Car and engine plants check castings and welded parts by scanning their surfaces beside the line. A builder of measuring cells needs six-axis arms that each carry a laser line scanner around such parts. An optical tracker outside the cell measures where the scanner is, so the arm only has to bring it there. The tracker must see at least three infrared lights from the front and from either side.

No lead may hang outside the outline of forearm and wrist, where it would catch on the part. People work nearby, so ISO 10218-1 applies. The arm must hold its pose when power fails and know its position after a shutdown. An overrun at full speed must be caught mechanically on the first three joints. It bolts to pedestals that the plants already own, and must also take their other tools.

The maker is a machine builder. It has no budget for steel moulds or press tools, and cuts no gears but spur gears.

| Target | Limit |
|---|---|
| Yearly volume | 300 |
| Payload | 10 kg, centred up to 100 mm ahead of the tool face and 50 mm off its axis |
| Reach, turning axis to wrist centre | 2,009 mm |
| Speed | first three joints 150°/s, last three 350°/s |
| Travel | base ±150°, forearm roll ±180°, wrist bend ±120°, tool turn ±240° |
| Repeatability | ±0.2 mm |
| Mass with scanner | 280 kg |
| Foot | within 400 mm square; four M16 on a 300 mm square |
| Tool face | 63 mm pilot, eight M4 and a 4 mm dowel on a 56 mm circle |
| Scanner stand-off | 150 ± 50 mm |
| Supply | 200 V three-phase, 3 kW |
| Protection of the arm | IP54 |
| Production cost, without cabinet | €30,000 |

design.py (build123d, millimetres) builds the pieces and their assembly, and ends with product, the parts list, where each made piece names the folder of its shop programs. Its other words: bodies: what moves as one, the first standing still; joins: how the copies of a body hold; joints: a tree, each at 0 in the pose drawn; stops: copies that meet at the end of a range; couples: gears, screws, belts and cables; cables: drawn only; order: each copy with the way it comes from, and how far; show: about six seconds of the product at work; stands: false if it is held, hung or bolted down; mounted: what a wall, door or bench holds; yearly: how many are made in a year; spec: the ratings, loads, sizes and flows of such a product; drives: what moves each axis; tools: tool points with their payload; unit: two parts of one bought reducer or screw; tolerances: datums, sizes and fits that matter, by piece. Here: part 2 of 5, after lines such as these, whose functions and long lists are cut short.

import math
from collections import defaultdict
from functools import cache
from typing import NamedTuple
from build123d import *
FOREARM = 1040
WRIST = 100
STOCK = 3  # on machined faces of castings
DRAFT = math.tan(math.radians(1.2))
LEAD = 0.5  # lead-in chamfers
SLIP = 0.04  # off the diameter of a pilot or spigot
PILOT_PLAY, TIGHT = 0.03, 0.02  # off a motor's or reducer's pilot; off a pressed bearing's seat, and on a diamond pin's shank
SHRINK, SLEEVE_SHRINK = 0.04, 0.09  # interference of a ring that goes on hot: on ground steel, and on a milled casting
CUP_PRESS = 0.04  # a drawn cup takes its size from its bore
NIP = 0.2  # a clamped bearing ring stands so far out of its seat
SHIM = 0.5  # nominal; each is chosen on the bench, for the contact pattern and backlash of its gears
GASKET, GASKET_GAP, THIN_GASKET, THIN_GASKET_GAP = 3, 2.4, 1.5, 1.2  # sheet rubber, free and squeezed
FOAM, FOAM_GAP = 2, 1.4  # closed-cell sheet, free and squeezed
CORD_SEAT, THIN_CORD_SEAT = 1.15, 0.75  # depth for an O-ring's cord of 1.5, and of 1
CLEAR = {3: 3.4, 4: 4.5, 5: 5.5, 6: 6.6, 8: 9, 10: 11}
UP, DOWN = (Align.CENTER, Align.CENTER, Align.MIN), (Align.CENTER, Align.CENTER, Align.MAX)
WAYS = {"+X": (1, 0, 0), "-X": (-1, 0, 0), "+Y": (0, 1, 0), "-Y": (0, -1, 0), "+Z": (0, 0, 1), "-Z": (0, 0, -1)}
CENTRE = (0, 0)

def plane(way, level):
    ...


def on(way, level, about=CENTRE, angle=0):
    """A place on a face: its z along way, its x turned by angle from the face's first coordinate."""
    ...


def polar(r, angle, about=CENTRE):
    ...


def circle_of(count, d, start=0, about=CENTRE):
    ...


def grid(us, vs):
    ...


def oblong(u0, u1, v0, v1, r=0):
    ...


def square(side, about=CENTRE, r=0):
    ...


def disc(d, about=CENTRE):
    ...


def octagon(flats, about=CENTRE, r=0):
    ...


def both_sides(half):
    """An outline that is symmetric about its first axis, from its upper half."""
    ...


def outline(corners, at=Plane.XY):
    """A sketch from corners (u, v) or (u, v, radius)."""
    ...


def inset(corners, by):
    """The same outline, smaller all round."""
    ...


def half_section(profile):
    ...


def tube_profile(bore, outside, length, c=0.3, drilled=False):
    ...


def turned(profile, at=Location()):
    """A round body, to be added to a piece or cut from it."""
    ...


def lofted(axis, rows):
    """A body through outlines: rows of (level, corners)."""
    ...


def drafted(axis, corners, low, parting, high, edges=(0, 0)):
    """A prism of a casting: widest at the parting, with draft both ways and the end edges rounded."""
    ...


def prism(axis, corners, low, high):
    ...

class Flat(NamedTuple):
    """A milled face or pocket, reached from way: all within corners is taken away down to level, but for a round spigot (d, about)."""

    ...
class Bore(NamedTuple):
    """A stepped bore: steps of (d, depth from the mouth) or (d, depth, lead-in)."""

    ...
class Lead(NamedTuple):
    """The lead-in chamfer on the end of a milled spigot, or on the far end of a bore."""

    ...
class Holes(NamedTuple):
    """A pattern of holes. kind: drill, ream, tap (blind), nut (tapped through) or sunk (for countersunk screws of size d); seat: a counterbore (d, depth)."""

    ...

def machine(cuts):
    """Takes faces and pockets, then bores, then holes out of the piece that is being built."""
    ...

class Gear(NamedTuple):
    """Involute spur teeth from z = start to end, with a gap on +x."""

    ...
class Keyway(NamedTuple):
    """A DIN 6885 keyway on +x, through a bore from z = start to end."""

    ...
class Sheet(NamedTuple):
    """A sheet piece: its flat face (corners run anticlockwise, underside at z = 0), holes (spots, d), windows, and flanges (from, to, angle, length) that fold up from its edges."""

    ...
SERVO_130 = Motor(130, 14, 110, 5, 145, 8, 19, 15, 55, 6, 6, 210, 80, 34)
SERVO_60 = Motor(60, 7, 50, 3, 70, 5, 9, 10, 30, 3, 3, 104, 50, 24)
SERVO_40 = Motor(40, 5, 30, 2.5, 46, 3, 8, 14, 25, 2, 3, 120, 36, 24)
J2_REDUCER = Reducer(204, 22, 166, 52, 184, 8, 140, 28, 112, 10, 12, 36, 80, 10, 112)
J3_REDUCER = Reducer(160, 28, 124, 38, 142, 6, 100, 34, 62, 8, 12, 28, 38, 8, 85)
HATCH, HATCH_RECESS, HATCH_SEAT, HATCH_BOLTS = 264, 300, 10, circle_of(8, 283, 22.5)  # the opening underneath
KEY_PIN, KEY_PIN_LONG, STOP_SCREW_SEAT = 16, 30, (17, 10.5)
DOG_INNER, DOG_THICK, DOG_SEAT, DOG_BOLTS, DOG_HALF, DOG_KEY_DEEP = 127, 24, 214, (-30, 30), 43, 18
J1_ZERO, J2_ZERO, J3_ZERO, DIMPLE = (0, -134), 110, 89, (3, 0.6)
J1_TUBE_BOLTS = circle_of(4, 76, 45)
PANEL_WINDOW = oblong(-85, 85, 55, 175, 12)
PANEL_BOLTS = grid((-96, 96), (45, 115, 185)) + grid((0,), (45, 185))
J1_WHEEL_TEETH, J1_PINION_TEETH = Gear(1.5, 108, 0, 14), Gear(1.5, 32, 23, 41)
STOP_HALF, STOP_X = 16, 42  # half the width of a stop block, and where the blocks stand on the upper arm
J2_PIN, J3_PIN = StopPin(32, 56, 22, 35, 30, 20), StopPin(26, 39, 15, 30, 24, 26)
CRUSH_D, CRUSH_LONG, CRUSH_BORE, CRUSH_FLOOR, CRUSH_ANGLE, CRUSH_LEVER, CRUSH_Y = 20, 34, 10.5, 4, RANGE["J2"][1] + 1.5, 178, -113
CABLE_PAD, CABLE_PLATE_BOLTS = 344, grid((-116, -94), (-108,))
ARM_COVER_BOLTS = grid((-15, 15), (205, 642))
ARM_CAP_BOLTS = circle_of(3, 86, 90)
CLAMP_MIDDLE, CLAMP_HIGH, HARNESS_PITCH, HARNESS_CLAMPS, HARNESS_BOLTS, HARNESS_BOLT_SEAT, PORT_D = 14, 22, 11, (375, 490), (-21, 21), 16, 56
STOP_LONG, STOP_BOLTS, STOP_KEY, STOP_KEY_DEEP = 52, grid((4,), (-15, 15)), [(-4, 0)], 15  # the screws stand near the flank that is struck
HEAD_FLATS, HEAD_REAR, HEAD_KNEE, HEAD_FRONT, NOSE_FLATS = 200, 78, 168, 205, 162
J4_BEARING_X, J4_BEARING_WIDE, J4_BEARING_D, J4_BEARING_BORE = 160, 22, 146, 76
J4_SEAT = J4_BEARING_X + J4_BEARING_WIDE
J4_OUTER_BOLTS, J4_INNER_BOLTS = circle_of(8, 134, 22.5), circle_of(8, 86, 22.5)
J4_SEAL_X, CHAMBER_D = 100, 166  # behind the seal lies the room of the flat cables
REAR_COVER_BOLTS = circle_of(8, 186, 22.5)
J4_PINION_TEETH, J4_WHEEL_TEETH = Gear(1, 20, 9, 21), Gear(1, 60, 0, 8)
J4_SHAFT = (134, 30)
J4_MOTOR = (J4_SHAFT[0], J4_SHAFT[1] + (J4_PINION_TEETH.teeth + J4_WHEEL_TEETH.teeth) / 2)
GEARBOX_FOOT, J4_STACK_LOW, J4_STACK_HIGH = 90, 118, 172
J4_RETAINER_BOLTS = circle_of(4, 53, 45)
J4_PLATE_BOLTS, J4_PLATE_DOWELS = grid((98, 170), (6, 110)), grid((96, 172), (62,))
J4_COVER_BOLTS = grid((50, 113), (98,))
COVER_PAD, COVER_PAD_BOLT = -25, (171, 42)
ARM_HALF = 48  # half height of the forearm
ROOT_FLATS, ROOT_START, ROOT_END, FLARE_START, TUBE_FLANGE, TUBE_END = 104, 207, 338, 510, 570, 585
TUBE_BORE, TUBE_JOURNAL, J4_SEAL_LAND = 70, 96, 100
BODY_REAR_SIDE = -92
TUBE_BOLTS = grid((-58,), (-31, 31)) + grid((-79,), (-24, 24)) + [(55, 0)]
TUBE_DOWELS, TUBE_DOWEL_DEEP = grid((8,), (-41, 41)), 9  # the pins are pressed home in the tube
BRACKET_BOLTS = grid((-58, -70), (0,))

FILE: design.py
TUBE_CUTS = [
    Flat("-X", J4_SEAT - 4, disc(120)),
    Flat("-X", J4_SEAT, disc(120), 8, (J4_BEARING_BORE - SLIP, CENTRE)),
    Flat("-X", ROOT_START, disc(130), 30, (TUBE_JOURNAL, CENTRE)),
    Lead("-X", J4_SEAT - 4, CENTRE, J4_BEARING_BORE - SLIP),
    Lead("-X", J4_SEAT, CENTRE, TUBE_JOURNAL),
    Holes("-X", J4_SEAT, J4_INNER_BOLTS, 5, 16, "tap"),
    Flat("+X", TUBE_END, oblong(-100, 70, -55, 55)),
    Holes("+X", TUBE_END, TUBE_BOLTS, CLEAR[6], TUBE_END - TUBE_FLANGE + 3),
    Holes("+X", TUBE_END, TUBE_DOWELS, 5, TUBE_DOWEL_DEEP, "ream"),
    Holes("+X", TUBE_END, BRACKET_BOLTS, 4, 10, "tap"),
    Flat("-Y", -51, oblong(548, TUBE_FLANGE, -41, 41, 5.5), 50),
    Holes("-Y", -ROOT_FLATS / 2 - 1, [(ROOT_START + 6, 0)], DIMPLE[0], 1),
    Flat("+Y", 49, oblong(548, TUBE_FLANGE, -30, 30), 20),
]


def tube_section(half, right=None):
    """An octagon, ridged at the parting; right widens it to that y."""
    flat = 0.42 * half
    edge, side = (-flat, -half) if right is None else (right + 14, right)
    return both_sides([(half, flat, 4), (flat, half - DRAFT * flat, 4), (0, half), (edge, half + DRAFT * edge, 4), (side, flat, 4)])


@cache
def forearm_tube_skin():
    rear, front = J4_SEAT - 4 - 2 * STOCK, TUBE_END + 2 * STOCK
    flange = tube_section(ARM_HALF, BODY_REAR_SIDE)
    rows = [(rear, tube_section(ROOT_FLATS / 2 + 1)), (ROOT_END - 2, tube_section(ROOT_FLATS / 2)), (ROOT_END + 1, tube_section(ARM_HALF)), (FLARE_START, tube_section(ARM_HALF)), (TUBE_FLANGE + 6, flange), (front, flange)]
    with BuildPart() as skin:
        add(lofted("X", rows))
        add(drafted("Y", oblong(TUBE_FLANGE - STOCK, front + 3, -11, 11), 0, 0, 63, (0, 2)))
        add(prism("Z", [(rear + 2.5, -110), (rear, 0), (rear + 2.5, 110), (front - 2.5, 110), (front, 0), (front - 2.5, -110)], -60, 60), mode=Mode.INTERSECT)
        scoop = oblong(FLARE_START, TUBE_FLANGE - STOCK, -39, 39, 6)
        add(lofted("Y", [(-ARM_HALF - 1, scoop), (-100, inset(scoop, -1.2))]), mode=Mode.SUBTRACT)
    return skin.part


@cache
def forearm_tube_core():
    return turned([(0, 150), (TUBE_BORE / 2, 150), (TUBE_BORE / 2, 615), (0, 615)], on("+X", 0))


@cache
def make_forearm_tube():
    with BuildPart() as tube:
        add(forearm_tube_skin())
        add(forearm_tube_core(), mode=Mode.SUBTRACT)
        machine(TUBE_CUTS)
    return tube.part


# ---------------------------------------------------------------- forearm body

SIDE, INNER_SIDE, HOOD_END = -99, -19, 803
RIB_SIDE, RIB_HALF, BAY_HALF = -6, 33, 43.5  # the rib takes the screws of the wrist, which are driven from behind, through bulkhead and tunnel
PLATE_REAR, PLATE_FRONT, STEP_FACE = 874, 884, 913
SIDE_COVER_SEAT, SIDE_STEP, WINDOW_END = -96, 717, 854
SIDE_COVER_ENDS, SIDE_COVER_HALF, SIDE_WINDOW = (745, 872), 36, oblong(764, WINDOW_END, -30.5, 30.5, 4.5)  # the motors' plugs lie in this window
# A bulkhead and a whole dividing wall shut the motors' bay off from the open tunnel; the scanner's conduit passes the bulkhead in a grommet
BULKHEAD, BULKHEAD_THICK, BAY_INNER, BAY_NECK = 626, 8, -26, -36
WRIST_PINION_TEETH, WRIST_WHEEL_TEETH = Gear(1, 18, 0, 12), Gear(1, 30, 0, 8)
# The two hypoid pinions lie in different planes, so that each stays 3 clear of the other's ring gear
PINIONS, WRIST_MOTOR_Z = [(-75.5, 20), (-77.5, -15)], 20.25
WRIST_CENTRES = (WRIST_PINION_TEETH.teeth + WRIST_WHEEL_TEETH.teeth) / 2
WRIST_MESH = [math.degrees(math.asin((math.copysign(WRIST_MOTOR_Z, z) - z) / WRIST_CENTRES)) for _, z in PINIONS]
WRIST_MOTORS = [polar(WRIST_CENTRES, angle, about) for angle, about in zip(WRIST_MESH, PINIONS)]
STEP_BOLTS, BAY_BOLTS, CASE_BOLTS = grid((-13,), (-19, 0, 19)), grid((-82.5,), (-8, 8)), grid((-77,), (-42, 42)) + [(-35, 0)]
CASE_DOWELS = grid((-21,), (-13, 13))
SIDE_COVER_BOLTS = grid((754, 863), (-13, 13))
BODY_ROWS = [(TUBE_END - 2 * STOCK, BODY_REAR_SIDE, -78, 20, 63, 10), (680, -99, -85, 24, 56, 19), (HOOD_END, -99, -85, 32, 46, 32), (PLATE_REAR + 2 * STOCK, -99, -85, 32, 46, 32)]  # x, right side and edge, left edge, side and its half height
BODY_CUTS = [
    Flat("-X", TUBE_END, oblong(-100, 70, -55, 55)),
    Holes("-X", TUBE_END, TUBE_BOLTS, 6, 17, "tap"),
    Holes("-X", TUBE_END, TUBE_DOWELS, 5, TUBE_DOWEL_DEEP, "ream"),
    Bore("-X", BULKHEAD - STOCK, CENTRE, [(PORT_D + 6, STOCK), (PORT_D, STOCK + BULKHEAD_THICK + 1, LEAD)]),
    Flat("+X", PLATE_REAR, oblong(-105, 0, -55, 55)),
    Holes("+X", PLATE_REAR, BAY_BOLTS + STEP_BOLTS, CLEAR[5], PLATE_REAR - WINDOW_END + 3),
    Holes("+X", PLATE_REAR, CASE_DOWELS, 4, 8, "ream"),
    Flat("-Y", SIDE_COVER_SEAT, oblong(SIDE_STEP, 900, -40, 40)),
    Flat("-Y", -75, SIDE_WINDOW, 22),
    Flat("+Y", INNER_SIDE + 0.5, oblong(832, WINDOW_END, -45, 45), 14),
    Holes("-Y", SIDE_COVER_SEAT, SIDE_COVER_BOLTS, 4, 7, "tap"),
]


def body_section(right, right_edge, left_edge, left, left_high):
    return both_sides([(left + DRAFT * left_high, 0), (left, left_high, 4), (left_edge, ARM_HALF, 4), (right_edge, ARM_HALF, 5), (right, 22, 5), (right - DRAFT * 22, 0)])


def roof(low, high, reach=60):
    """Two ends with draft from a parting through the middle: corners (along, pull)."""
    lean = DRAFT * reach
    return [(low + lean, -reach), (high - lean, -reach), (high, 0), (high - lean, reach), (low + lean, reach), (low, 0)]


@cache
def forearm_body_skin():
    mouth = oblong(HOOD_END, 920, INNER_SIDE, 80, 4)
    with BuildPart() as skin:
        add(lofted("X", [(x, body_section(*sizes)) for x, *sizes in BODY_ROWS]))
        add(drafted("Z", oblong(SIDE_COVER_ENDS[0] - 1, PLATE_REAR + STOCK, SIDE_COVER_SEAT - STOCK, -85, 1.5), -SIDE_COVER_HALF - 0.5, 0, SIDE_COVER_HALF + 0.5))  # pad of the side cover
        add(prism("Y", roof(BODY_ROWS[0][0] + 1, BODY_ROWS[-1][0] - 1), -110, 80), mode=Mode.INTERSECT)
        add(lofted("Z", [(-50, inset(mouth, -1)), (0, mouth), (50, inset(mouth, -1))]), mode=Mode.SUBTRACT)
        add(drafted("Z", oblong(WINDOW_END - STOCK, PLATE_REAR + STOCK, INNER_SIDE - 5, RIB_SIDE, 3), -RIB_HALF, 0, RIB_HALF, (2, 2)))
    return skin.part


@cache
def forearm_body_core():
    bay = lambda inner, side: both_sides([(inner, BAY_HALF, 4), (side + 12, BAY_HALF, 4), (side, 20, 4)])
    tunnel = lambda edge, side, high, inner=INNER_SIDE - 1: both_sides([(side, high, 4), (edge, 42, 4), (inner, 42, 4)])
    rear, front = BULKHEAD - STOCK, BULKHEAD + BULKHEAD_THICK
    with BuildPart() as core:
        add(lofted("X", [(610, bay(BAY_NECK, -87)), (645, bay(BAY_NECK, -89)), (680, bay(BAY_INNER, -91)), (WINDOW_END - 2, bay(BAY_INNER, -91))]))
        add(prism("Y", oblong(SIDE_COVER_ENDS[0], SIDE_WINDOW[0][0] + 2, -20, 20, 5), SIDE, -85), mode=Mode.SUBTRACT)  # leaves a boss for the cover's blind threads
        add(prism("X", oblong(-87.5, -70, -13, 13, 5), SIDE_COVER_ENDS[0] - 5, SIDE_WINDOW[0][0] + 7))  # way for the wrist's outer screws and their driver
        add(prism("X", oblong(-77, -28, -BAY_HALF, BAY_HALF, 4), 840, 905))
        add(prism("X", tunnel(18, 52, 10, BAY_NECK - 10), 610, rear))
        add(lofted("X", [(front, tunnel(19, 51.5, 12)), (680, tunnel(21, 49, 17)), (HOOD_END + 2, tunnel(29, 40, 29))]))
        add(turned([(0, 555), (TUBE_BORE / 2, 555), (TUBE_BORE / 2, rear), (PORT_D / 2 - STOCK, rear), (PORT_D / 2 - STOCK, front), (31, front), (31, 645), (19, 680), (0, 680)], on("+X", 0)))
        add(prism("X", oblong(-87.5, 0, -14, 14, 4), 555, 620))
    return core.part


@cache
def make_forearm_body():
    with BuildPart() as body:
        add(forearm_body_skin())
        add(forearm_body_core(), mode=Mode.SUBTRACT)
        machine(BODY_CUTS)
    return body.part


# ---------------------------------------------------------------- wrist gear case

J5_AXIS = (FOREARM, 0)
J5_BEARING_FACE, CASE_PARTING, GEAR_COVER_SEAT, GEAR_COVER_REAR = -50, -66, -89, 978
CASE_INNER = J5_BEARING_FACE - NIP
GEAR_COVER_BOSS = 90  # carries the cover's seat all round its O-ring, with a land of 5
# Each pinion runs in a needle bearing behind its head; a matched back-to-back pair of 7200 B takes its thrust, clamped by a retainer
SPUR_FLOOR, THRUST_BORE, THRUST_D, THRUST_WIDE, NEEDLE_X, NEEDLE_BORE, NEEDLE_D, NEEDLE_WIDE = 908, 10, 30, 9, 987, 12, 16, 10
THRUST_END = SPUR_FLOOR + 2 * THRUST_WIDE
SPUR_ROOM = [(-56, -37, 6), (-56, 41, 6), (-83, 38, 16), (-94, 27, 16), (-95, -23, 16), (-85, -33, 16)]
THRUST_BOLTS = [(-62, 35), (-62, 2), (-88, 3), (-64, -31)]
J5_BEARING_D, J5_BEARING_BORE, J5_BEARING_WIDE, J5_SHOULDER, GEAR_ROOM = 70, 45, 10, 5, 74
J5_HUB_END = J5_BEARING_FACE - J5_BEARING_WIDE
J5_RETAINER_BOLTS = circle_of(8, 82, 22.5)
GEAR_COVER_BOLTS = [polar(43.5, angle, J5_AXIS) for angle in (40, 133, 227, 320)] + [(FOREARM - 48, 0), (FOREARM + 44, 0)]
CASE_OUTLINE = both_sides([(FOREARM + 53, 22, 30), (FOREARM + 26, ARM_HALF + 0.5, 24), (PLATE_FRONT - STOCK - 1, ARM_HALF + 0.5)])
CASE_CUTS = [
    Flat("-X", PLATE_FRONT, oblong(-105, 0, -55, 55)),
    Flat("-X", SPUR_FLOOR + NIP, SPUR_ROOM, 30),
    *[Bore("-X", PLATE_FRONT, about, [(34, SPUR_FLOOR + NIP - PLATE_FRONT), (THRUST_D - TIGHT, THRUST_END - PLATE_FRONT, LEAD), (24, THRUST_END + 3 - PLATE_FRONT)]) for about in PINIONS],
    *[Bore("-X", PLATE_FRONT, about, [(24, SPUR_FLOOR + NIP - PLATE_FRONT)]) for about in WRIST_MOTORS],
    Holes("-X", THRUST_END, PINIONS, 17.5, NEEDLE_X - 4 - THRUST_END),
    Holes("-X", NEEDLE_X - 4, PINIONS, NEEDLE_D - CUP_PRESS, NEEDLE_WIDE + 4, "ream"),
    Holes("-X", NEEDLE_X, PINIONS, 13, 30),
    Holes("-X", SPUR_FLOOR + NIP, THRUST_BOLTS, 4, 11, "tap"),
    Holes("-X", PLATE_FRONT, CASE_BOLTS, 4, 12, "tap"),
    Holes("-X", PLATE_FRONT, STEP_BOLTS, 5, 17, "tap"),
    Holes("-X", PLATE_FRONT, CASE_DOWELS, 4, 8, "ream"),
    Flat("+Y", CASE_INNER, oblong(STEP_FACE, 1110, -60, 60), 48),
    Holes("+Y", CASE_INNER, [(FOREARM - 51, 0)], *DIMPLE),
    Bore("+Y", CASE_INNER, J5_AXIS, [(J5_BEARING_D + 4.2, CORD_SEAT - NIP), (J5_BEARING_D, J5_BEARING_WIDE - NIP, LEAD), (62, J5_BEARING_WIDE + J5_SHOULDER + 1)]),
    Holes("+Y", CASE_INNER, [(FOREARM + x, z) for x, z in J5_RETAINER_BOLTS], 4, 8, "tap"),
    Flat("-Y", GEAR_COVER_SEAT, oblong(GEAR_COVER_REAR, 1110, -60, 60), 14),
    Bore("-Y", GEAR_COVER_SEAT, J5_AXIS, [(78.2, CORD_SEAT), (GEAR_ROOM, J5_HUB_END - J5_SHOULDER - GEAR_COVER_SEAT, LEAD)]),
    Holes("-Y", GEAR_COVER_SEAT, GEAR_COVER_BOLTS, 4, 9, "tap"),
]


@cache
def gear_case_skin():
    with BuildPart() as skin:
        add(drafted("Y", CASE_OUTLINE, SIDE, CASE_PARTING, INNER_SIDE))
        add(prism("X", both_sides([(0, 60), (-77, 60), (SIDE - 2, 18)]), 860, 1110), mode=Mode.INTERSECT)
        add(drafted("Y", disc(GEAR_COVER_BOSS, J5_AXIS), GEAR_COVER_SEAT - STOCK, CASE_PARTING, CASE_PARTING))
        add(prism("Z", [(STEP_FACE + STOCK, CASE_INNER + STOCK, 3), (1110, CASE_INNER + STOCK), (1110, 0), (STEP_FACE + STOCK - 1, 0)], -60, 60), mode=Mode.SUBTRACT)
        add(drafted("Y", oblong(PLATE_FRONT - STOCK, STEP_FACE + 2.5, -RIB_HALF - 0.5, RIB_HALF + 0.5, 4), INNER_SIDE - 1, INNER_SIDE - 1, RIB_SIDE, (0, 2)))
        scoop = oblong(926, 984, -30, 30, 14)
        add(lofted("Y", [(CASE_INNER - 7, inset(scoop, 6)), (CASE_INNER + STOCK + 1, scoop)]), mode=Mode.SUBTRACT)
    return skin.part


@cache
def gear_case_core():
    return prism("Y", disc(54, J5_AXIS), -115, -30)


@cache
def make_wrist_gear_case():
    with BuildPart() as case:
        add(gear_case_skin())
        add(gear_case_core(), mode=Mode.SUBTRACT)
        machine(CASE_CUTS)
    return case.part


# ---------------------------------------------------------------- wrist housing

BARREL, BARREL_REAR, BARREL_FRONT, WRIST_CHEEK, WRIST_CAP_SEAT = 96, -37, 56, -45, 48
J5_SEAL_LAND, J5_RING_DOWELS = 50, circle_of(2, 35)
J6_BEARING_X, J6_BEARING_D, J6_BEARING_BORE, J6_BEARING_WIDE = 53, 76, 60, 8
J6_BOLTS, J5_RING_BOLTS, WRIST_CAP_BOLTS = circle_of(8, 86, 22.5), circle_of(8, 35, 22.5), circle_of(3, 60, 60)
WRIST_CUTS = [
    Flat("+X", BARREL_FRONT, disc(104)),
    Bore("+X", BARREL_FRONT, CENTRE, [(J6_BEARING_D + 2.8, THIN_CORD_SEAT - NIP), (J6_BEARING_D, BARREL_FRONT - J6_BEARING_X, 0.3), (72, 84), (58, 90)]),
    Holes("+X", BARREL_FRONT, J6_BOLTS, 4, 12, "tap"),
    Flat("-X", BARREL_REAR, disc(70), 14),
    Bore("-X", BARREL_REAR, CENTRE, [(65, 6, LEAD)]),
    Flat("-Y", J5_HUB_END, disc(70)),
    Flat("-Y", WRIST_CHEEK, oblong(-55, 70, -55, 55), 22, (J5_BEARING_BORE, CENTRE)),
    Lead("-Y", J5_HUB_END, CENTRE, J5_BEARING_BORE),
    Bore("-Y", J5_HUB_END, CENTRE, [(24 - TIGHT / 2, 20, LEAD), (20, 28)]),
    Holes("-Y", J5_HUB_END, J5_RING_BOLTS, 4, 11, "tap"),
    Holes("-Y", J5_HUB_END, J5_RING_DOWELS, 4, 6, "ream"),
    Holes("-X", -46, [(WRIST_CHEEK + 4, 0)], *DIMPLE),
    Flat("+Y", WRIST_CAP_SEAT, disc(76)),
    Bore("+Y", WRIST_CAP_SEAT, CENTRE, [(52, 86, LEAD)]),
    Holes("+Y", WRIST_CAP_SEAT, WRIST_CAP_BOLTS, 3, 7, "tap"),
]


@cache
def wrist_housing_skin():
    r = BARREL / 2
    with BuildPart() as skin:
        add(turned([(0, BARREL_REAR - 4), (33, BARREL_REAR - 2), (r - 5, BARREL_REAR + 3, 6), (r, BARREL_REAR + 16, 10), (r, BARREL_FRONT + 5), (0, BARREL_FRONT + 5)], on("+X", 0)))
        add(prism("Y", roof(-60, BARREL_FRONT + 4), -60, 60), mode=Mode.INTERSECT)
        add(turned([(0, J5_HUB_END - 4), (28, J5_HUB_END - 2), (28, WRIST_CHEEK - 4), (46, WRIST_CHEEK - 2), (46, -24, 5), (0, -18)], on("+Y", 0)))
        add(turned([(0, 0), (35, 0), (35, WRIST_CAP_SEAT + 2), (0, WRIST_CAP_SEAT + 4)], on("+Y", 0)))
    return skin.part


@cache
def wrist_housing_core():
    return turned([(0, -65), (25, -65), (25, -25), (32, -25, 4), (32, 85), (0, 85)], on("+X", 0))


@cache
def make_wrist_housing():
    with BuildPart() as housing:
        add(wrist_housing_skin())
        add(wrist_housing_core(), mode=Mode.SUBTRACT)
        machine(WRIST_CUTS)
    return housing.part


# ---------------------------------------------------------------- wrist gear cover

GEAR_COVER_RIM = both_sides([(FOREARM + 52, 21, 28), (FOREARM + 27, 43, 20), (FOREARM - 37, 43, 8), (GEAR_COVER_REAR + 1, 19, 6)])
GEAR_COVER_CROWN = both_sides([(FOREARM + 48, 17, 22), (FOREARM + 24, 35, 16), (FOREARM - 36, 35, 6), (GEAR_COVER_REAR + 4, 16, 5)])
WRIST_FILLER, GEAR_COVER_BOLT_SEAT = (FOREARM + 3, 25), SIDE + 5
COVER_PILOT, TAIL_BEARING, TAIL_BORE, TAIL_D, TAIL_WIDE = GEAR_COVER_SEAT + 3, 88.5, 15, 28, 7  # the cover carries the outer bearing of the cross shaft
GEAR_COVER_CUTS = [
    Flat("+Y", COVER_PILOT, oblong(970, 1100, -50, 50)),
    Flat("+Y", GEAR_COVER_SEAT, oblong(970, 1100, -50, 50), 8, (GEAR_ROOM - SLIP, J5_AXIS)),
    Lead("+Y", COVER_PILOT, J5_AXIS, GEAR_ROOM - SLIP),
    Bore("+Y", COVER_PILOT, J5_AXIS, [(68, COVER_PILOT - GEAR_COVER_SEAT), (TAIL_D, COVER_PILOT + TAIL_BEARING + TAIL_WIDE + SHIM, LEAD)]),
    Holes("-Y", SIDE, GEAR_COVER_BOLTS, CLEAR[4], GEAR_COVER_SEAT - SIDE, seat=(8, GEAR_COVER_BOLT_SEAT - SIDE)),
    Holes("-Y", SIDE, [WRIST_FILLER], 16, GEAR_COVER_SEAT - SIDE, "nut", (21, 1.5)),
]


@cache
def gear_cover_skin():
    return lofted("Y", [(SIDE, GEAR_COVER_CROWN), (GEAR_COVER_SEAT - 2, inset(GEAR_COVER_RIM, 0.2)), (COVER_PILOT + 2, GEAR_COVER_RIM)])


@cache
def make_wrist_gear_cover():
    with BuildPart() as cover:
        add(gear_cover_skin())
        machine(GEAR_COVER_CUTS)
    return cover.part


# ---------------------------------------------------------------- spur gears (all


def pinion_profile(motor, teeth, hub):
    length, r = motor.reach - motor.collar + 1, motor.shaft / 2
    neck = [(hub / 2, 0, 0.3), (hub / 2, teeth.start), (teeth.tip, teeth.start, 0.3)] if teeth.start else [(teeth.tip, 0, 0.3)]
    return [(r, 0, 0.3), *neck, (teeth.tip, length, 0.3), (r, length, 0.3)]


def wheel_profile(bore, teeth, hub, length):
    return [(bore / 2, 0, 0.3), (teeth.tip, 0, 0.3), (teeth.tip, teeth.end, 0.3), (hub / 2, teeth.end), (hub / 2, length, 0.3), (bore / 2, length, 0.3)]


J1_SLEEVE, J1_SLEEVE_BOLTS, J1_WHEEL_BORE, J1_WHEEL_JOURNAL = 104, circle_of(6, 92, 30), 66, 75
J1_WHEEL = [(J1_WHEEL_BORE / 2, 2), (J1_SLEEVE / 2, 2), (J1_SLEEVE / 2, 0, LEAD), (J1_WHEEL_TEETH.tip, 0, 0.3), (J1_WHEEL_TEETH.tip, 14, 0.3), (39.5, 14), (39.5, 20), (J1_WHEEL_JOURNAL / 2, 20), (J1_WHEEL_JOURNAL / 2, 30, LEAD), (J1_WHEEL_BORE / 2, 30, LEAD)]
J1_WHEEL_CUTS = [Holes("+Z", 14, J1_SLEEVE_BOLTS, 5, 12, "sunk")]
J1_PINION, J1_PINION_KEY = pinion_profile(SERVO_130, J1_PINION_TEETH, 32), Keyway(SERVO_130.shaft, SERVO_130.key, 0, J1_PINION_TEETH.end)

J4_PINION, J4_PINION_KEY = pinion_profile(SERVO_60, J4_PINION_TEETH, 16), Keyway(SERVO_60.shaft, SERVO_60.key, 0, J4_PINION_TEETH.end)
WRIST_PINION, WRIST_PINION_KEY = pinion_profile(SERVO_40, WRIST_PINION_TEETH, 0), Keyway(SERVO_40.shaft, SERVO_40.key, 0, WRIST_PINION_TEETH.end)
J4_WHEEL_KEY, WRIST_WHEEL_KEY = Keyway(14, 5, 0, 18), Keyway(8, 2, 0, 17)
J4_WHEEL = wheel_profile(J4_WHEEL_KEY.bore, J4_WHEEL_TEETH, 26, J4_WHEEL_KEY.end)
WRIST_WHEEL = wheel_profile(WRIST_WHEEL_KEY.bore, WRIST_WHEEL_TEETH, 13.5, WRIST_WHEEL_KEY.end)


def keyed_gear(profile, teeth, key):
    with BuildPart() as gear:
        revolve(half_section(profile), Axis.Z)
        key.cut()
        teeth.cut()
    return gear.part


def lathe_piece(profile, cuts=()):
    with BuildPart() as piece:
        revolve(half_section(profile), Axis.Z)
        machine(cuts)
    return piece.part


@cache
def make_j1_centre_gear():
    with BuildPart() as gear:
        revolve(half_section(J1_WHEEL), Axis.Z)
        machine(J1_WHEEL_CUTS)
        J1_WHEEL_TEETH.cut()
    return gear.part


@cache
def make_j1_pinion():
    return keyed_gear(J1_PINION, J1_PINION_TEETH, J1_PINION_KEY)


@cache
def make_j4_pinion():
    return keyed_gear(J4_PINION, J4_PINION_TEETH, J4_PINION_KEY)


@cache
def make_j4_wheel():
    return keyed_gear(J4_WHEEL, J4_WHEEL_TEETH, J4_WHEEL_KEY)


@cache
def make_wrist_pinion():
    return keyed_gear(WRIST_PINION, WRIST_PINION_TEETH, WRIST_PINION_KEY)


@cache
def make_wrist_wheel():
    return keyed_gear(WRIST_WHEEL, WRIST_WHEEL_TEETH, WRIST_WHEEL_KEY)


# ---------------------------------------------------------------- turned pieces of the arm

J1_TUBE_LONG, J1_TUBE_D, J1_TRACK_LONG = 151, 62, 20  # its top is the track of the J1 seal, induction-hardened and plunge-ground
J1_TUBE = [(28, 0, 1), (44.9, 0, LEAD), (44.9, 4, 0.3), (J1_TUBE_D / 2 + 0.5, 4), (J1_TUBE_D / 2 + 0.5, J1_TUBE_LONG - J1_TRACK_LONG - 0.5), (J1_TUBE_D / 2, J1_TUBE_LONG - J1_TRACK_LONG), (J1_TUBE_D / 2, J1_TUBE_LONG, 1), (28, J1_TUBE_LONG, 1)]
J1_TUBE_CUTS = [Holes("-Z", 0, J1_TUBE_BOLTS, CLEAR[4], 4)]
CABLE_BORE, PIPE_SEAT, PIPE_NECK, REAR_COVER_THICK = 50, 54, 56, 5
PIPE_REAR = HEAD_REAR - THIN_GASKET_GAP - REAR_COVER_THICK
# The four flat cables of the wrist motors wind on a hub that turns with the J4 sleeve; between hub and wall their spiral has 480 degrees of travel.
# They run over its rounded lips into a rubber grip and leave that as round tails, which bend at three diameters into a lined way through the sleeve.
# Three screws free the pipe; with it drawn out, the plugs pass the sleeve's bore
RIBBON, RIBBON_WIDE, TAILS, TAIL_R = 2.5, 10, (5.5, 4.5), 31  # a flat cable of six cores; the power and the encoder tail, and where they lie round the pipe
REEL_D, REEL_LONG, REEL_ROOM, REEL_BOLTS = 80, J4_SEAL_X - PIPE_REAR - REAR_COVER_THICK, 21.5, [polar(33, angle) for angle in (150, 225, 300)]
GRIP_R, GRIP_ANGLE, GRIP_THICK, GRIP_LONG, GRIP_SQUEEZE, RIBBON_SLOT = 33.5, 85, 8.2, 12, 0.6, 2 * RIBBON + 0.2
WAY_R, WAY_HALF, WAY_PLAY, LINER = 36, 40, 0.2, 1.3
CABLE_WAY = both_sides([(WAY_R / math.cos(math.radians(WAY_HALF - 10)), 0, WAY_R), (*polar(WAY_R / math.cos(math.radians(10)), WAY_HALF), 5.2), polar(20, WAY_HALF)])
RIBBON_WAY = [(GRIP_R - 3, 0), (GRIP_R + 3, 0), (GRIP_R + 3, 12, 1.4), (45, 12), (45, 44), (10, 44), (GRIP_R - 3, 25.5, 12)]  # from the rim to the grip, with its two lips
TAIL_BAY = [(20, -GRIP_LONG / 2), (GRIP_R + 3.1, -GRIP_LONG / 2), (GRIP_R + 3.1, -16.5, 18), polar(WAY_R - WAY_PLAY - LINER, -65), polar(20, -65)]  # from the grip to the way
J4_RIM, J4_RIM_WIDE, J4_SLEEVE_LONG = 130, 10, 46  # the rim is the track of the rear J4 seal, induction-hardened and plunge-ground
J4_SPIGOT, J4_SPIGOT_LONG = J4_BEARING_BORE - SLIP, 4  # ground true to the rim; it centres the sleeve in the ring gear
J4_SLEEVE = [(PIPE_SEAT / 2, 0, 0.3), (J4_RIM / 2, 0, LEAD), (J4_RIM / 2, J4_RIM_WIDE, 1), (48, J4_RIM_WIDE), (48, J4_SLEEVE_LONG - J4_SPIGOT_LONG, 0.3), (J4_SPIGOT / 2, J4_SLEEVE_LONG - J4_SPIGOT_LONG), (J4_SPIGOT / 2, J4_SLEEVE_LONG, LEAD), (PIPE_SEAT / 2, J4_SLEEVE_LONG, LEAD)]
J4_SLEEVE_CUTS = [Flat("-Z", J4_SLEEVE_LONG + 0.5, CABLE_WAY, J4_SLEEVE_LONG + 1), Holes("-Z", 0, J4_INNER_BOLTS, CLEAR[5], 42, seat=(9, 6)), Holes("-Z", 0, REEL_BOLTS, 4, 24, "tap", (CLEAR[4], J4_RIM_WIDE + 1))]
# A conduit, bonded into the pipe, carries the scanner's cable to the bulkhead, apart from the motors' leads
PIPE_LONG, CONDUIT_D, CONDUIT_BORE, CONDUIT_LONG, CONDUIT_SEAT = 130, 50, 46, 460, 105
J4_PIPE = [(CABLE_BORE / 2, 0, 2), (REEL_D / 2, 0, LEAD), (REEL_D / 2, REAR_COVER_THICK, 0.3), (PIPE_NECK / 2, REAR_COVER_THICK), (PIPE_NECK / 2, J4_SEAL_X - PIPE_REAR), ((PIPE_SEAT - SLIP) / 2, J4_SEAL_X - PIPE_REAR), ((PIPE_SEAT - SLIP) / 2, 72), (26.7, 74), (26.7, PIPE_LONG, LEAD)]
J4_PIPE += [(CONDUIT_D / 2 + 0.1, PIPE_LONG, LEAD), (CONDUIT_D / 2 + 0.1, CONDUIT_SEAT), (CONDUIT_BORE / 2, CONDUIT_SEAT), (CONDUIT_BORE / 2, CONDUIT_SEAT - 5), (CABLE_BORE / 2, CONDUIT_SEAT - 20)]
J4_PIPE_CUTS = [Holes("-Z", 0, REEL_BOLTS, CLEAR[4], REAR_COVER_THICK)]
J4_SPACER, J4_OUTER_SPACER, CROSS_SPACER = tube_profile(20.1, 26, 6), tube_profile(35, 41.9, 6), tube_profile(12.1, 15.5, 17.5)
# The lip seals of J4 and J5 run on hardened and ground sleeves
J4_TRACK_LONG, J5_TRACK_LONG = 16, WRIST_CHEEK - J5_BEARING_FACE
J4_TRACK, J5_TRACK = tube_profile(TUBE_JOURNAL - SLEEVE_SHRINK, J4_SEAL_LAND, J4_TRACK_LONG, 0.7), tube_profile(J5_BEARING_BORE - SLEEVE_SHRINK, J5_SEAL_LAND, J5_TRACK_LONG, LEAD)
J5_RETAINER = tube_profile(58, 94, 4, LEAD)
J5_RETAINER_CUTS = [Holes("+Z", 4, J5_RETAINER_BOLTS, 4, 4, "sunk")]
WRIST_CAP = [(0, -6), (25.98, -6, LEAD), (25.98, -4.1), (24.85, -4.1), (24.85, -2), (25.98, -2), (25.98, 0), (34, 0, 0.3), (34, 3, 1), (0, 3)]
WRIST_CAP_GROOVE = (2 * WRIST_CAP[3][0], WRIST_CAP[3][1], WRIST_CAP[4][1])
WRIST_CAP_CUTS = [Holes("+Z", 3, WRIST_CAP_BOLTS, 3, 3, "sunk")]
J6_HOUSING_X, J6_HOUSING_LONG, J6_SEAL_WIDE, J6_BOLT_SEAT = BARREL_FRONT + NIP, 38, 8, 18
J6_RECESS = J6_BEARING_X + J6_BEARING_WIDE - J6_HOUSING_X
J6_HOUSING = [(J6_BEARING_D / 2, 0, LEAD), (BARREL / 2, 0, LEAD), (BARREL / 2, J6_HOUSING_LONG, LEAD), (J6_BEARING_D / 2, J6_HOUSING_LONG, LEAD), (J6_BEARING_D / 2, J6_HOUSING_LONG - J6_SEAL_WIDE), (35, J6_HOUSING_LONG - J6_SEAL_WIDE), (35, J6_RECESS), (J6_BEARING_D / 2, J6_RECESS)]
J6_HOUSING_CUTS = [Holes("+Z", J6_HOUSING_LONG, J6_BOLTS, CLEAR[4], J6_HOUSING_LONG, seat=(7.5, J6_BOLT_SEAT)), Holes("+Z", J6_HOUSING_LONG, [(0, 43)], *DIMPLE)]
# The tool face of the hollow wrist: pilot 63, bore 50, eight M4 and a dowel of 4 on a circle of 56.
FLANGE_PILOT, FLANGE_BOLTS, FLANGE_DOWEL, BEVEL_SEAT = 63, circle_of(8, 56, 22.5), (0, 28), 56
# A lock nut clamps the bearing's inner ring against the flange's shoulder; behind it the bevel ring is shrunk on, and keyed
BEVEL_LAND, BEVEL_HUB, NUT_THREAD, NUT_LONG = (BEVEL_SEAT + SHRINK) / 2, 33.5, 58, 9
BEVEL_KEY, BEVEL_KEY_HIGH, BEVEL_KEY_X, BEVEL_KEY_FLOOR = oblong(-2.5, 2.5, 0, 14, 2.5), 3, 28, 26.5
NUT_X, J6_SHOULDER = J6_BEARING_X - NUT_LONG, J6_BEARING_X + J6_BEARING_WIDE - WRIST
THREAD_START, SEAT_START = NUT_X + 0.5 - WRIST, J6_BEARING_X + 0.5 - WRIST
THREAD_RELIEF = (NUT_THREAD - 1.6, SEAT_START - 2, SEAT_START)
TOOL_FLANGE = [(CABLE_BORE / 2, -138, LEAD), (27, -138, LEAD), (27, -77), (BEVEL_LAND, -76), (BEVEL_LAND, THREAD_START), (NUT_THREAD / 2, THREAD_START, 0.4), (NUT_THREAD / 2, SEAT_START - 2), (THREAD_RELIEF[0] / 2, SEAT_START - 2), (THREAD_RELIEF[0] / 2, SEAT_START)]
TOOL_FLANGE += [(J6_BEARING_BORE / 2, SEAT_START, LEAD), (J6_BEARING_BORE / 2, J6_SHOULDER), (FLANGE_PILOT / 2, J6_SHOULDER), (FLANGE_PILOT / 2, 0, LEAD), (CABLE_BORE / 2, 0, LEAD)]
TOOL_FLANGE_CUTS = [Holes("+Z", 0, FLANGE_BOLTS, 4, 9, "tap"), Holes("+Z", 0, [FLANGE_DOWEL], 4, 6, "ream"), Flat("+X", BEVEL_KEY_FLOOR, [(u, v + BEVEL_KEY_X - WRIST, r) for u, v, r in BEVEL_KEY], 3)]
LOCK_NUT = [(NUT_THREAD / 2, 0), (35, 0, LEAD), (35, NUT_LONG - 1), (33, NUT_LONG - 1), (33, NUT_LONG), (NUT_THREAD / 2, NUT_LONG)]
LOCK_NUT_CUTS = [Flat("-Z", 5, [(*polar(math.hypot(u, v), angle + math.degrees(math.atan2(v, u))), r) for u, v, r in oblong(32.5, 42, -3, 3, 2.2)], 6) for angle in range(0, 360, 90)]  # for a hook spanner


@cache
def make_j1_cable_tube():
    return lathe_piece(J1_TUBE, J1_TUBE_CUTS)


@cache
def make_j4_sleeve():
    return lathe_piece(J4_SLEEVE, J4_SLEEVE_CUTS)


@cache
def make_ribbon_hub():
    """z = 0 lies on the J4 sleeve."""
    at_grip, bore = Rot(Z=GRIP_ANGLE), PIPE_NECK / 2 + WAY_PLAY
    with BuildPart() as hub:
        Cylinder(REEL_D / 2, REEL_LONG, align=DOWN)
        for corners in (RIBBON_WAY, TAIL_BAY):
            extrude(at_grip * outline(corners), REEL_ROOM, (0, 0, -1), mode=Mode.SUBTRACT)
        extrude(at_grip * outline(oblong(GRIP_R - GRIP_THICK / 2, GRIP_R + GRIP_THICK / 2, -GRIP_LONG / 2, GRIP_LONG / 2)), REEL_LONG, (0, 0, -1), mode=Mode.SUBTRACT)
        extrude(outline(inset(CABLE_WAY, WAY_PLAY)), J4_SLEEVE_LONG, (0, 0, 1))
        add(prism("Z", inset(CABLE_WAY, WAY_PLAY + LINER), -REEL_ROOM, J4_SLEEVE_LONG), mode=Mode.SUBTRACT)
        Cylinder(bore, 2 * J4_SLEEVE_LONG, mode=Mode.SUBTRACT)
        machine([Holes("+Z", 0, REEL_BOLTS, CLEAR[4] + 0.1, REEL_LONG)])
    return hub.part


@cache
def make_j4_pipe():
    return lathe_piece(J4_PIPE, J4_PIPE_CUTS)


@cache
def make_conduit():
    return lathe_piece(tube_profile(CONDUIT_BORE, CONDUIT_D, CONDUIT_LONG, 0))


@cache
def make_j4_spacer():
    return lathe_piece(J4_SPACER)


@cache
def make_j4_outer_spacer():
    return lathe_piece(J4_OUTER_SPACER)


@cache
def make_j4_seal_sleeve():
    return lathe_piece(J4_TRACK)


@cache
def make_j5_seal_sleeve():
    return lathe_piece(J5_TRACK)


@cache
def make_j6_lock_nut():
    return lathe_piece(LOCK_NUT, LOCK_NUT_CUTS)


@cache
def make_cross_shaft_spacer():
    return lathe_piece(CROSS_SPACER)


@cache
def make_j5_retainer():
    return lathe_piece(J5_RETAINER, J5_RETAINER_CUTS)


@cache
def make_wrist_cap():
    return lathe_piece(WRIST_CAP, WRIST_CAP_CUTS)


@cache
def make_j6_housing():
    return lathe_piece(J6_HOUSING, J6_HOUSING_CUTS)


@cache
def make_tool_flange():
    return lathe_piece(TOOL_FLANGE, TOOL_FLANGE_CUTS)


# ---------------------------------------------------------------- milled plates and blocks

J4_MOTOR_FACE = GEARBOX_FOOT - 10
J4_PLATE, J4_DRAIN = oblong(90, 178, -10, 118, 6), (J4_SHAFT[0], 8)
J4_PLATE_CUTS = [
    Bore("-Z", J4_MOTOR_FACE, J4_MOTOR, [(SERVO_60.pilot, 4, LEAD), (30, 10)]),
    Holes("-Z", J4_MOTOR_FACE, SERVO_60.bolts(J4_MOTOR), 5, 6.5, "tap"),  # blind: oil lies behind
    Holes("-Z", J4_MOTOR_FACE, [J4_DRAIN], 6, 10, "nut"),
    Holes("-Z", J4_MOTOR_FACE, J4_PLATE_BOLTS, CLEAR[5], 10),
    Holes("-Z", J4_MOTOR_FACE, J4_PLATE_DOWELS, 4, 10, "ream"),
]
WRIST_MOTOR_BOLTS = [polar(SERVO_40.circle / 2, side * angle, about) for side, about in zip((1, -1), WRIST_MOTORS) for angle in (45, 225)]
WRIST_PLATE = both_sides([(RIB_SIDE, RIB_HALF, 3), (INNER_SIDE, RIB_HALF, 4.5), (INNER_SIDE, ARM_HALF, 2), (-84, ARM_HALF, 5), (SIDE, 22, 5)])
WRIST_PLATE_CUTS = [
    *[Bore("-X", PLATE_REAR, about, [(SERVO_40.pilot, 3, LEAD), (22, 10)]) for about in WRIST_MOTORS],
    Holes("-X", PLATE_REAR, WRIST_MOTOR_BOLTS, 3, 6, "tap"),  # blind: oil lies behind
    Holes("-X", PLATE_REAR, BAY_BOLTS, 5, 6.5, "tap"),
    Holes("-X", PLATE_REAR, CASE_BOLTS, CLEAR[4], 10, seat=(7.5, 4.5)),
    Holes("-X", PLATE_REAR, STEP_BOLTS, CLEAR[5], 10),
    Holes("-X", PLATE_REAR, CASE_DOWELS, 4, 10, "ream"),
]
STOP_HIGH, STOP_BLOCK = 26, oblong(-STOP_HALF, STOP_HALF, -STOP_LONG / 2, STOP_LONG / 2, 6)
STOP_CUTS = [Holes("+Z", STOP_HIGH, STOP_BOLTS, CLEAR[10], STOP_HIGH, seat=STOP_SCREW_SEAT), Holes("-Z", 0, STOP_KEY, KEY_PIN, KEY_PIN_LONG - STOP_KEY_DEEP + 1, "ream")]
DOG_TOOTH, DOG_FOOT, DOG_HIGH, TONGUE_FOOT, TONGUE_HIGH = 10, 16, 43, 20, 71


def tooth_on_foot(foot, high):
    """The outline of the J1 dog or tongue, and its holes."""
    half = [(DOG_HALF, 0), (DOG_HALF, foot, 2), (DOG_TOOTH, foot, 8.5), (DOG_TOOTH, high, 2)]
    holes = [Holes("+Z", foot, grid((0,), DOG_BOLTS), CLEAR[10], foot, seat=STOP_SCREW_SEAT), Holes("-Z", 0, [CENTRE], KEY_PIN, KEY_PIN_LONG - DOG_KEY_DEEP + 0.5, "ream")]
    return half + [(-c[0], *c[1:]) for c in half[::-1]], holes


(J1_DOG, J1_DOG_CUTS), (J1_TONGUE, J1_TONGUE_CUTS) = tooth_on_foot(DOG_FOOT, DOG_HIGH), tooth_on_foot(TONGUE_FOOT, TONGUE_HIGH)
CRUSH_TUBE = [(CLEAR[6] / 2, 0), (CRUSH_D / 2, 0, LEAD), (CRUSH_D / 2, CRUSH_LONG, LEAD), (CRUSH_BORE / 2, CRUSH_LONG), (CRUSH_BORE / 2, CRUSH_FLOOR), (CLEAR[6] / 2, CRUSH_FLOOR)]


def milled_plate(axis, corners, low, high, cuts):
    with BuildPart() as plate:
        extrude(outline(corners, plane(axis, low)), high - low, WAYS["+" + axis])
        machine(cuts)
    return plate.part


@cache
def make_j4_motor_plate():
    return milled_plate("Z", J4_PLATE, J4_MOTOR_FACE, GEARBOX_FOOT, J4_PLATE_CUTS)


@cache
def make_wrist_motor_plate():
    return milled_plate("X", WRIST_PLATE, PLATE_REAR, PLATE_FRONT, WRIST_PLATE_CUTS)


@cache
def make_stop_block():
    return milled_plate("Z", STOP_BLOCK, 0, STOP_HIGH, STOP_CUTS)


@cache
def make_j1_dog():
    return milled_plate("X", J1_DOG, -DOG_THICK / 2, DOG_THICK / 2, J1_DOG_CUTS)


@cache
def make_j1_stop_tongue():
    return milled_plate("X", J1_TONGUE, -DOG_THICK / 2, DOG_THICK / 2, J1_TONGUE_CUTS)


@cache
def make_j2_stop_pin():
    return lathe_piece(J2_PIN.profile)


@cache
def make_j3_stop_pin():
    return lathe_piece(J3_PIN.profile)


@cache
def make_crush_tube():
    return lathe_piece(CRUSH_TUBE)


# ---------------------------------------------------------------- sheet pieces

MAIN_SOCKET, BATTERY, TOOL_SOCKET, ENCODER_SOCKET, EARTH = (55, 115), (-35, 130), (-60, 70), (-22, 70), (15, 68)
MAIN_SOCKET_BOLTS = grid((MAIN_SOCKET[0] - 16, MAIN_SOCKET[0] + 16), (MAIN_SOCKET[1] - 51.5, MAIN_SOCKET[1] + 51.5))  # heavy-duty housing, size 16B
BATTERY_BOLTS = circle_of(4, 116, 45, BATTERY)
CONNECTOR_PLATE = Sheet(4, oblong(-105, 105, 36, 194, 8), [(PANEL_BOLTS, CLEAR[5]), ([TOOL_SOCKET, ENCODER_SOCKET], 20.5)], [square(77, BATTERY, 6), oblong(MAIN_SOCKET[0] - 18, MAIN_SOCKET[0] + 18, MAIN_SOCKET[1] - 43, MAIN_SOCKET[1] + 43, 2)])
CONNECTOR_PLATE_CUTS = [Holes("+Z", CONNECTOR_PLATE.thickness, MAIN_SOCKET_BOLTS + BATTERY_BOLTS + [EARTH], 4, CONNECTOR_PLATE.thickness, "nut")]
PANEL_GASKET = Sheet(GASKET, CONNECTOR_PLATE.corners, [(PANEL_BOLTS, CLEAR[5])], [PANEL_WINDOW])
BATTERY_GASKET = Sheet(THIN_GASKET, square(92, BATTERY, 5), [(BATTERY_BOLTS, CLEAR[4])], CONNECTOR_PLATE.windows[:1])
BASE_CLAMP_X, BASE_CLAMP_BOLTS = -40, (-48, 48)
HATCH_COVER, HATCH_GASKET = Sheet(4, disc(HATCH_RECESS - 2), [(HATCH_BOLTS, CLEAR[5])]), Sheet(GASKET, disc(HATCH_RECESS - 2), [(HATCH_BOLTS, CLEAR[5]), ([CENTRE], HATCH)])
HATCH_COVER_CUTS = [Holes("+Z", HATCH_COVER.thickness, grid((BASE_CLAMP_X,), BASE_CLAMP_BOLTS), 4, HATCH_COVER.thickness, "nut")]
# Hard rings spread the load of the screws' heads over the aluminium of the upper arm
J2_BOLT_RING = Sheet(4, disc(136), [(J2_REDUCER.output_bolts(), CLEAR[10]), ([CENTRE], 86)])
J3_BOLT_RING = Sheet(4, disc(77.4), [(J3_REDUCER.output_bolts(), CLEAR[8]), ([CENTRE], 20)])
J4_RING_SHIM = Sheet(SHIM, disc(106), [(J4_INNER_BOLTS, CLEAR[5]), ([CENTRE], J4_BEARING_BORE + 0.4)])
THRUST_RETAINER = Sheet(5, inset(SPUR_ROOM, 0.7), [(THRUST_BOLTS, CLEAR[4]), (PINIONS, 24), (WRIST_MOTORS[1:], 8)])  # the last is a notch for the end screw of the J6 motor's pinion
CABLE_PLATE = Sheet(3, [(-128, -166, 6), (-15, -166, 3), (-15, -162), (-84, -142, 6), (-84, -98, 6), (-128, -98, 6)], [(CABLE_PLATE_BOLTS, CLEAR[6])], [oblong(x - 2.5, x + 2.5, -156, -138, 2.5) for x, _ in CABLE_PLATE_BOLTS])  # the user's dress pack is tied to its slots
SKIN = 1.5  # of the J4 motor's sheet cover
ARM_COVER_WEB, ARM_COVER_HALF, ARM_COVER_SIDES, ARM_CLAMPS = -254, 26, (150, 655), grid((104, 690), (0,))
ARM_COVER = Sheet(  # its first coordinate runs along the arm
    3,
    both_sides([(708, ARM_COVER_HALF - 2, 5), (ARM_COVER_SIDES[1], ARM_COVER_HALF - 2), (ARM_COVER_SIDES[1], ARM_COVER_HALF), (ARM_COVER_SIDES[0], ARM_COVER_HALF), (ARM_COVER_SIDES[0], ARM_COVER_HALF - 2), (92, ARM_COVER_HALF - 2, 5), (70, 12, 5)]),
    [([(z, x) for x, z in ARM_COVER_BOLTS], CLEAR[5]), (ARM_CLAMPS, CLEAR[5])],
    flanges=[((ARM_COVER_SIDES[k], side * ARM_COVER_HALF), (ARM_COVER_SIDES[1 - k], side * ARM_COVER_HALF), 90, 21) for k, side in ((0, -1), (1, 1))],
)
ARM_CAP = Sheet(2, disc(93.4), [(ARM_CAP_BOLTS, CLEAR[3]), ([CENTRE], 18)])
J4_RETAINER = Sheet(4, disc(64), [(J4_RETAINER_BOLTS, CLEAR[4]), ([CENTRE], 36)])
REAR_FLATS, PIPE_SEAL = HEAD_FLATS - 3, 90  # a dust seal in the rear cover runs on the pipe's hard-anodised flange
REAR_COVER = Sheet(REAR_COVER_THICK, octagon(REAR_FLATS, r=6), [(REAR_COVER_BOLTS, CLEAR[4]), ([CENTRE], PIPE_SEAL - 2)])
REAR_COVER_CUTS = [Bore("+Z", REAR_COVER_THICK, CENTRE, [(PIPE_SEAL, REAR_COVER_THICK + 0.5, LEAD)])]
REAR_GASKET = Sheet(THIN_GASKET, [(y * HEAD_FLATS / REAR_FLATS, z, r) for y, z, r in REAR_COVER.corners], [(REAR_COVER_BOLTS, CLEAR[4]), ([CENTRE], CHAMBER_D)])  # it reaches the inlet gland
HOOD_FOOT, HOOD_RIGHT, HOOD_LEFT, HOOD_DEEP, HOOD_VENT = -55, COVER_PAD + 2 * SKIN, 153, 100, (37, 30)
MOTOR_COVER = Sheet(  # its first coordinate runs upward
    SKIN,
    [(HOOD_FOOT, HOOD_RIGHT), (50, HOOD_RIGHT), (54, 31, 3), (106, 31, 3), (106, 124, 3), (86, HOOD_LEFT), (HOOD_FOOT, HOOD_LEFT)],
    [([(z, y) for y, z in J4_COVER_BOLTS], CLEAR[4]), ([HOOD_VENT], 5)],
    flanges=[((HOOD_FOOT + 2, HOOD_RIGHT), (50, HOOD_RIGHT), 90, HOOD_DEEP), ((86, HOOD_LEFT), (HOOD_FOOT + 2, HOOD_LEFT), 90, HOOD_DEEP), ((HOOD_FOOT, HOOD_LEFT - 2), (HOOD_FOOT, HOOD_RIGHT + 2), 90, HOOD_DEEP)],
)
PAD_BOLT_IN_COVER = [(COVER_PAD_BOLT[1], HEAD_FRONT + SKIN - COVER_PAD_BOLT[0])]
MOTOR_COVER_CUTS = [Holes("-Y", COVER_PAD, PAD_BOLT_IN_COVER, CLEAR[4], SKIN), Holes("+Y", HOOD_LEFT + 2 * SKIN, PAD_BOLT_IN_COVER, 10, SKIN)]  # the third screw, and the way in for its key
SIDE_COVER = Sheet(3, oblong(*SIDE_COVER_ENDS, -SIDE_COVER_HALF, SIDE_COVER_HALF, 2), [(SIDE_COVER_BOLTS, CLEAR[4])])
SIDE_GASKET = Sheet(FOAM, SIDE_COVER.corners, SIDE_COVER.holes, [SIDE_WINDOW])
# A bracket on the tube's end reaches into the motors' bay, and carries the clamp of the four tails before their plugs
BRACKET_BEND, BRACKET_HALF, LEAD_CLAMP_X, LEAD_CLAMP_HIGH, LEAD_LANES, LEAD_LANE_Z = -76, 12, 685, 20, (12, 5), 7  # the lanes of power and encoder tails, above the seat
LEAD_BRACKET = Sheet(4, oblong(BRACKET_BEND, -51, -BRACKET_HALF, BRACKET_HALF), [], flanges=[((BRACKET_BEND, BRACKET_HALF), (BRACKET_BEND, -BRACKET_HALF), 90, LEAD_CLAMP_X - TUBE_END)])
LEAD_CLAMP_SEAT = BRACKET_BEND - LEAD_BRACKET.thickness
LEAD_BRACKET_CUTS = [Holes("-Z", 0, BRACKET_BOLTS, CLEAR[4], LEAD_BRACKET.thickness), Holes("+X", LEAD_CLAMP_SEAT, [(0, LEAD_CLAMP_X - TUBE_END)], 4, LEAD_BRACKET.thickness, "nut")]


def sheet_piece(sheet, cuts=()):
    with BuildPart() as piece:
        sheet.build()
        machine(cuts)
    return piece.part


@cache
def make_connector_plate():
    return sheet_piece(CONNECTOR_PLATE, CONNECTOR_PLATE_CUTS)


@cache
def make_panel_gasket():
    return sheet_piece(PANEL_GASKET)


@cache
def make_battery_gasket():
    return sheet_piece(BATTERY_GASKET)


@cache
def make_base_cover():
    return sheet_piece(HATCH_COVER, HATCH_COVER_CUTS)


@cache
def make_base_gasket():
    return sheet_piece(HATCH_GASKET)


@cache
def make_j2_bolt_ring():
    return sheet_piece(J2_BOLT_RING)


@cache
def make_j3_bolt_ring():
    return sheet_piece(J3_BOLT_RING)


@cache
def make_j4_ring_shim():
    return sheet_piece(J4_RING_SHIM)


@cache
def make_thrust_retainer():
    return sheet_piece(THRUST_RETAINER)


@cache
def make_cable_plate():
    return sheet_piece(CABLE_PLATE)


@cache
def make_arm_cover():
    return sheet_piece(ARM_COVER)


@cache
def make_arm_cap():
    return sheet_piece(ARM_CAP)


@cache
def make_j4_retainer():
    return sheet_piece(J4_RETAINER)


@cache
def make_elbow_rear_cover():
    return sheet_piece(REAR_COVER, REAR_COVER_CUTS)


@cache
def make_rear_gasket():
    return sheet_piece(REAR_GASKET)


@cache
def make_j4_motor_cover():
    return sheet_piece(MOTOR_COVER, MOTOR_COVER_CUTS)


@cache
def make_forearm_side_cover():
    return sheet_piece(SIDE_COVER)


@cache
def make_side_gasket():
    return sheet_piece(SIDE_GASKET)


@cache
def make_lead_bracket():
    return sheet_piece(LEAD_BRACKET, LEAD_BRACKET_CUTS)


# ---------------------------------------------------------------- scanner adapter

ADAPTER_D, RING_FRONT, RING_SPIGOT, ADAPTER_BOLTS = BARREL, 14, 70, [polar(42, a) for a in (16, 164, 196, 344)]  # the screws pass beside the scanner's shells
CABLE_OUT, CABLE_SLOT = 9, (10, 11)
ADAPTER_RING = [(22, 0, 2), (FLANGE_PILOT / 2 + 0.02, 0), (FLANGE_PILOT / 2 + 0.02, -3, LEAD), (ADAPTER_D / 2, -3, 1), (ADAPTER_D / 2, RING_FRONT, 1), ((RING_SPIGOT - SLIP) / 2, RING_FRONT), ((RING_SPIGOT - SLIP) / 2, RING_FRONT + 2, LEAD), (22, RING_FRONT + 2, LEAD)]
ADAPTER_RING_CUTS = [
    Flat("+Z", CABLE_OUT - CABLE_SLOT[0] / 2, oblong(-62, -12, -CABLE_SLOT[1] / 2, CABLE_SLOT[1] / 2, 5), 13),  # the cable's way out
    Holes("+Z", RING_FRONT + 2, FLANGE_BOLTS, CLEAR[4], RING_FRONT + 2, seat=(7.5, 7)),
    Holes("+Z", RING_FRONT + 2, [FLANGE_DOWEL], 4, RING_FRONT + 2, "ream"),
    Holes("+Z", RING_FRONT, ADAPTER_BOLTS, 5, RING_FRONT + 3, "nut"),
]
BODY_LONG, HUB_D, HUB_BOLTS = 20, 60, circle_of(4, 46, 45)
BODY_RECESS, HUB_SCREW_SEAT = 2.3, 8  # the recess clears the end of the ring's spigot by 0.3, so that only the rim bears
ADAPTER_BODY = [(8, BODY_RECESS), (RING_SPIGOT / 2, BODY_RECESS), (RING_SPIGOT / 2, 0, LEAD), (ADAPTER_D / 2, 0, LEAD), (ADAPTER_D / 2, BODY_LONG, 1), (HUB_D / 2, BODY_LONG, LEAD), (HUB_D / 2, BODY_LONG - 2), (8, BODY_LONG - 2)]
ADAPTER_BODY_CUTS = [Holes("+Z", BODY_LONG, ADAPTER_BOLTS, CLEAR[5], BODY_LONG, seat=(9, 6)), Holes("-Z", BODY_RECESS, HUB_BOLTS, CLEAR[5], BODY_LONG - 2 - BODY_RECESS, seat=(9, HUB_SCREW_SEAT - BODY_RECESS))]

SCANNER_REAR, HUB_X, HUB_SPIGOT, HUB_DOWEL = 113, RING_FRONT + BODY_LONG - 2, 14, (0, -10)
HUB_LONG, HUB_BOLT_SEAT = SCANNER_REAR - HUB_X, 59
ADAPTER_HUB = [(7, 0), ((HUB_D - SLIP) / 2, 0, LEAD), ((HUB_D - SLIP) / 2, 12, 2), (17, 12), (17, 26), (13, 26), (13, HUB_LONG, 0.3), ((HUB_SPIGOT - SLIP) / 2, HUB_LONG), ((HUB_SPIGOT - SLIP) / 2, HUB_LONG + 3, LEAD), (4.5, HUB_LONG + 3), (4.5, HUB_BOLT_SEAT), (7, HUB_BOLT_SEAT)]
ADAPTER_HUB_CUTS = [
    *[Flat("+Z", 12, [polar(r, angle + a) for r, a in ((28, 59), (28, -59), (42, -40), (42, 40))], 15) for angle in range(0, 360, 60)],  # spanner flats
    *[Flat("+Z", 4, disc(20, about), 9) for about in circle_of(4, 58)],
    Holes("-Z", 0, HUB_BOLTS, 5, 12, "nut"),
    Holes("+Z", HUB_LONG, [HUB_DOWEL], 3, 6, "ream"),
]


@cache
def make_adapter_ring():
    return lathe_piece(ADAPTER_RING, ADAPTER_RING_CUTS)


@cache
def make_adapter_body():
    return lathe_piece(ADAPTER_BODY, ADAPTER_BODY_CUTS)
